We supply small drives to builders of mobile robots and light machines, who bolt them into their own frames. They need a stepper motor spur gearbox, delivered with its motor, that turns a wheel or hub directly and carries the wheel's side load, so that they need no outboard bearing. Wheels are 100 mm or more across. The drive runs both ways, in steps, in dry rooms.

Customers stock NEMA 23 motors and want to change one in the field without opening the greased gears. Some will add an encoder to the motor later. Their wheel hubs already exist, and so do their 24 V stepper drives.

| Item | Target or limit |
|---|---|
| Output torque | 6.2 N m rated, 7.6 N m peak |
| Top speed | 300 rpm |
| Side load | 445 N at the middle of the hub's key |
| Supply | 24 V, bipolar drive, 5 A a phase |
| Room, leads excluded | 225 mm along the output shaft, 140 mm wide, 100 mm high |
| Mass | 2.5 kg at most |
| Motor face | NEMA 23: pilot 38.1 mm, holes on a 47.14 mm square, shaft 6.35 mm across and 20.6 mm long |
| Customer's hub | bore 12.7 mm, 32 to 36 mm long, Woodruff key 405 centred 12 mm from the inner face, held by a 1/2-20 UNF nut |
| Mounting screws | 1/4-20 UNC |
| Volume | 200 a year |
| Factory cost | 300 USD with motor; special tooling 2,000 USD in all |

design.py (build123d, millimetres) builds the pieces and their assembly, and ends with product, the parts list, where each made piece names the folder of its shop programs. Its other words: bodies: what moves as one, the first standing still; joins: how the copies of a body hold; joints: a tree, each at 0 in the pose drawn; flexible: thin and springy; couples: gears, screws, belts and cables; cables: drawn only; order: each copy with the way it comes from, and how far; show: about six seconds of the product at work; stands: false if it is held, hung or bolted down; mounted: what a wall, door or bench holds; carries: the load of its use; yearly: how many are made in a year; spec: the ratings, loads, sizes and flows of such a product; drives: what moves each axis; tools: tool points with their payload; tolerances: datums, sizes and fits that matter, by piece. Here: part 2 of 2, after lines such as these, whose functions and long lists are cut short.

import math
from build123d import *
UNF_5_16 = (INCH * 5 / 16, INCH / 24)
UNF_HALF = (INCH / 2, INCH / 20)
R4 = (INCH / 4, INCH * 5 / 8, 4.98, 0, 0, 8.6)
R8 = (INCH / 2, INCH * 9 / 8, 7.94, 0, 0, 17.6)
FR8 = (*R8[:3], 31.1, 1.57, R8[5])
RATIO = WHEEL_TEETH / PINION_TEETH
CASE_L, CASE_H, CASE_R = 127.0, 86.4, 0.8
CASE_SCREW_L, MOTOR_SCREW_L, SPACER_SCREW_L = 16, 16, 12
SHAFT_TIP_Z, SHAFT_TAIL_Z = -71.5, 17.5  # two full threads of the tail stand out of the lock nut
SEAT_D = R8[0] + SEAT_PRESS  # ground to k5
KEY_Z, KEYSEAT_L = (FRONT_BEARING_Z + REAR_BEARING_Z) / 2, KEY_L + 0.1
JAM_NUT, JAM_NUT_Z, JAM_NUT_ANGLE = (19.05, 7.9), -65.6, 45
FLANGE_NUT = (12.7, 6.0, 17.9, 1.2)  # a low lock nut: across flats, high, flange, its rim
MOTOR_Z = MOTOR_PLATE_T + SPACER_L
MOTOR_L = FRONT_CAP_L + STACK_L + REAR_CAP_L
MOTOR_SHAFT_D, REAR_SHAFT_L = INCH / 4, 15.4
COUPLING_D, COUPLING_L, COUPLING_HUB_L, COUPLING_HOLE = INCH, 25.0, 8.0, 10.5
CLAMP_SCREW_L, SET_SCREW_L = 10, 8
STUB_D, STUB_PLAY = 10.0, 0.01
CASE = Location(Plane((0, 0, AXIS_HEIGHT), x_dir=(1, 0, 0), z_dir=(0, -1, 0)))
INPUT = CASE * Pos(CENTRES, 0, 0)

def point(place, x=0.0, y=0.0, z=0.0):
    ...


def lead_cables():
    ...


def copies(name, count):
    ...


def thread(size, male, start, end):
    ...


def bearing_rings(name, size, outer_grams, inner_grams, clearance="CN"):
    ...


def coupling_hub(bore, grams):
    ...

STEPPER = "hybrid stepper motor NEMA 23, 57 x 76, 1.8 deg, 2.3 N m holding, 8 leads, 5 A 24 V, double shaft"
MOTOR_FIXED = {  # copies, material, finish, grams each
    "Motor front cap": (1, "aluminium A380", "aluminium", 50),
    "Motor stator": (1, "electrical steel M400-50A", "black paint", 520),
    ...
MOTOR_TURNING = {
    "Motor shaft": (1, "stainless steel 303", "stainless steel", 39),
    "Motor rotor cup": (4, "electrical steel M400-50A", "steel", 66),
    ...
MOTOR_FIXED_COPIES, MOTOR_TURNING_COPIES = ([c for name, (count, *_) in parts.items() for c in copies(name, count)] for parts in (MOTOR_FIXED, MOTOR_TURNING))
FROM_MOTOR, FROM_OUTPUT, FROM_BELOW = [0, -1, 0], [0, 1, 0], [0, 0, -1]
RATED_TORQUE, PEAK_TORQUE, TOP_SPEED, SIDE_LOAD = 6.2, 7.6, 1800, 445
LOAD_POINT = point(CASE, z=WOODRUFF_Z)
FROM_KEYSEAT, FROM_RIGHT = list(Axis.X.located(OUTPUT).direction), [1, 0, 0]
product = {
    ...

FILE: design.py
    "pieces": {
        "Output plate": {"folder": "output_plate", "material": "aluminium 6061-T6", "finish": "aluminium"},
        "Motor plate": {"folder": "motor_plate", "material": "aluminium 6061-T6", "finish": "aluminium"},
        "Spacer": {"folder": "spacer", "material": "aluminium 6061-T6", "finish": "aluminium"},
        "Output shaft": {"folder": "output_shaft", "material": "stainless steel 303", "finish": "stainless steel"},
        "Wheel": {"folder": "wheel", "material": "alloy steel 42CrMo4", "finish": "steel"},  # from bar that is sold tempered to 30 HRC
        "Pinion shaft": {"folder": "pinion_shaft", "material": "alloy steel 42CrMo4", "finish": "steel"},
        **bearing_rings("FR8", FR8, 14, 6, "C3"), **bearing_rings("R8", R8, 12, 6), **bearing_rings("R4", R4, 3.5, 1),
        "Retaining ring": {"bought": "internal retaining ring (circlip) HO-125 for a 1-1/4 bore", "material": "spring steel", "finish": "blackened steel", "grams": 2.4, "flexible": True},
        "Pinion hub": coupling_hub(STUB_D, 10),
        "Motor hub": coupling_hub(MOTOR_SHAFT_D, 11),
        "Coupling disc": {"bought": f"Oldham coupling disc {COUPLING_D:g} mm, 4 N m, with centre hole", "material": "acetal (POM)", "finish": "black plastic", "grams": 4},
        "Case screw": {"bought": f"ISO4762 M5x{CASE_SCREW_L}", "finish": "blackened steel"},
        "Motor screw": {"bought": f"ISO4762 M5x{MOTOR_SCREW_L}", "finish": "blackened steel"},
        "Spacer screw": {"bought": f"ISO4762 M5x{SPACER_SCREW_L}", "finish": "blackened steel"},
        "Hub screw": {"bought": f"ISO4762 M3x{CLAMP_SCREW_L}", "finish": "blackened steel"},
        "Set screw": {"bought": f"ISO4026 M3x{SET_SCREW_L}", "finish": "blackened steel"},
        "Flange nut": {"bought": "low hex flange nut 5/16-24, self-locking, prevailing torque 1 to 3 N m", "material": "cold-heading steel C10C", "finish": "zinc steel", "grams": 7,
                       "threads": [thread(UNF_5_16, False, (0, 0, 0), (0, 0, FLANGE_NUT[1]))]},
        "Jam nut": {"bought": "hex jam nut 1/2-20", "material": "cold-heading steel C10C", "finish": "zinc steel", "grams": 12,
                    "threads": [thread(UNF_HALF, False, (0, 0, 0), (0, 0, JAM_NUT[1]))]},
        "Dowel": {"bought": "hardened dowel pin 1/8 x 3/4", "material": "bearing steel 100Cr6", "finish": "steel", "grams": 1.2},
        "Key": {"bought": "square key 1/8 x 1/8 x 1/2", "material": "steel C45", "finish": "steel", "grams": 1},
        **{name: {"bought": STEPPER, "material": material, "finish": finish, "grams": grams} for name, (_, material, finish, grams) in (MOTOR_FIXED | MOTOR_TURNING).items()},
    },
    "bodies": {
        "case": ["Output plate-1", "Motor plate-1", "Spacer-1", *MOTOR_FIXED_COPIES],
        "output": ["Output shaft-1", "Wheel-1", "Key-1", "Flange nut-1", "Jam nut-1", "FR8 inner ring-1", "R8 inner ring-1"],
        "rotor": ["Pinion shaft-1", "R4 inner ring-1", "FR8 inner ring-2", "Pinion hub-1", "Coupling disc-1", "Motor hub-1", *copies("Hub screw", 2), *copies("Set screw", 2), *MOTOR_TURNING_COPIES],
    },
    "joins": [
        *[[dowel, "Output plate-1", "press"] for dowel in copies("Dowel", 2)],
        ["FR8 outer ring-1", "Output plate-1", "press"],
        ["FR8 inner ring-1", "Output shaft-1", "press"], ["R8 inner ring-1", "Output shaft-1", "press"],
        ["R4 inner ring-1", "Pinion shaft-1", "press"], ["FR8 inner ring-2", "Pinion shaft-1", "press"],
        ["Pinion hub-1", "Pinion shaft-1", "clamp"], ["Motor hub-1", "Motor shaft-1", "clamp"],
    ],
    "joints": [
        {"name": "output", "type": "hinge", "on": "case", "moves": "output", "at": point(CASE), "axis": FROM_OUTPUT},
        {"name": "rotor", "type": "hinge", "on": "case", "moves": "rotor", "at": point(INPUT), "axis": FROM_OUTPUT},
    ],
    "couples": [{"follows": "rotor", "drive": "output", "ratio": -RATIO, "between": ["Pinion shaft-1", "Wheel-1"]}],
    "drives": [{"joint": "output", "by": ["Motor stator-1", "Motor shaft-1"], "rated": RATED_TORQUE, "peak": PEAK_TORQUE, "speed": TOP_SPEED, "brake": False}],
    "tools": [{"on": "Output shaft-1", "at": LOAD_POINT, "payload_kg": 45}],
    "carries": [{"on": ["Output shaft-1"], "newtons": SIDE_LOAD}],
    # Supply: one rail, 24 V or more at 5 A a phase, from the host's bipolar stepper drive, which limits the current and whose fused supply the host's stop button cuts.
    # Motor, windings in parallel: A black with white/orange, /A orange with white/black, B red with white/yellow, /B yellow with white/red.
    # Each 22 AWG lead carries 2.5 A from its stripped tip through the grommet to the junction board. No brake, encoder, sensor or fan is fitted.
    "cables": lead_cables(),
    "order": [
        {"put": ["Output plate-1"]},
        {"put": copies("Dowel", 2), "from": FROM_MOTOR, "travel": 20},
        {"put": ["FR8 outer ring-1", "FR8 inner ring-1"], "from": FROM_MOTOR, "travel": 25},
        {"put": ["Retaining ring-1"], "from": FROM_MOTOR, "travel": 20},
        {"put": ["Output shaft-1"], "from": FROM_OUTPUT, "travel": 45},  # a sleeve backs the inner ring
        {"put": ["Key-1"], "path": [[5 * v for v in FROM_KEYSEAT], [35 * v for v in FROM_MOTOR]]},
        {"put": ["Wheel-1"], "from": FROM_MOTOR, "travel": 35},
        {"put": ["R8 outer ring-1", "R8 inner ring-1"], "from": FROM_MOTOR, "travel": 25},
        {"group": "pinion", "steps": [
            {"put": ["Pinion shaft-1"]},
            {"put": ["R4 outer ring-1", "R4 inner ring-1"], "from": FROM_OUTPUT, "travel": 10},
            {"put": ["FR8 outer ring-2", "FR8 inner ring-2"], "from": FROM_MOTOR, "travel": 25},
            {"put": ["Pinion hub-1"], "from": FROM_MOTOR, "travel": 15},
            {"put": ["Hub screw-1"], "from": FROM_RIGHT, "travel": 25},  # 1.8 N m
            {"put": ["Set screw-1"], "from": FROM_RIGHT, "travel": 20},
            {"put": ["Coupling disc-1"], "from": FROM_MOTOR, "travel": 10},
        ]},
        {"put": ["@pinion"], "from": FROM_MOTOR, "travel": 35},
        # The gear room gets its one fill of grade 0 grease now; every screw takes medium thread locker.
        {"group": "lid", "steps": [
            {"put": ["Motor plate-1"]},
            {"put": ["Spacer-1"], "from": FROM_MOTOR, "travel": 10},
            {"put": copies("Spacer screw", 4), "from": FROM_OUTPUT, "travel": 30},
        ]},
        {"put": ["@lid"], "from": FROM_MOTOR, "travel": 40},  # the coupling passes through the seat of the pinion's bearing
        {"put": copies("Case screw", 6), "from": FROM_MOTOR, "travel": 30},
        # 6 N m above the torque that runs the nut down, and no more: it clamps the inner rings and the wheel's hub, and the key takes the peaks of torque
        {"put": ["Flange nut-1"], "from": FROM_MOTOR, "travel": 25},
        {"group": "motor", "steps": [
            {"put": MOTOR_FIXED_COPIES + MOTOR_TURNING_COPIES},
            {"put": ["Motor hub-1"], "from": FROM_OUTPUT, "travel": 25},  # down onto a gauge that lies on the flange
            {"put": ["Hub screw-2"], "from": FROM_BELOW, "travel": 35},  # 1.8 N m
            {"put": ["Set screw-2"], "from": FROM_BELOW, "travel": 35},
        ]},
        {"put": ["@motor"], "from": FROM_MOTOR, "travel": 30},  # the rear shaft is turned until the tenon drops into the disc
        {"put": copies("Motor screw", 4), "from": FROM_MOTOR, "travel": 100},
        {"put": ["Jam nut-1"], "from": FROM_OUTPUT, "travel": 20},
    ],
    "show": [
        {"move": {"output": 90}, "seconds": 1}, {"move": {"output": 180}, "seconds": 1},
        {"move": {"output": 720}, "seconds": 2.5, "steady": True}, {"move": {"output": 360}, "seconds": 1.5},
    ],
    "stands": False,
    "mounted": ["Output plate-1"],
    # h5 on the seat as drawn is k5 on the bearings' bore
    "tolerances": {"Output shaft": {"features": [{"at": [-SEAT_D / 2, 0, KEY_Z], "size": "h5", "ra": 0.4}]}},
    "spec": {"grams": 2200, "size": [CASE_L, MOTOR_Z + MOTOR_L + REAR_SHAFT_L - SHAFT_TIP_Z, CASE_H], "volts": 24,
             "mates": [["Output plate-1", "1/4-20"], ["Spacer-1", "NEMA 23"]],
             "loads": [{"on": "Output shaft-1", "newtons": SIDE_LOAD, "way": [0, 0, 1], "at": LOAD_POINT}, {"joint": "output", "newton_metres": RATED_TORQUE}]},
}
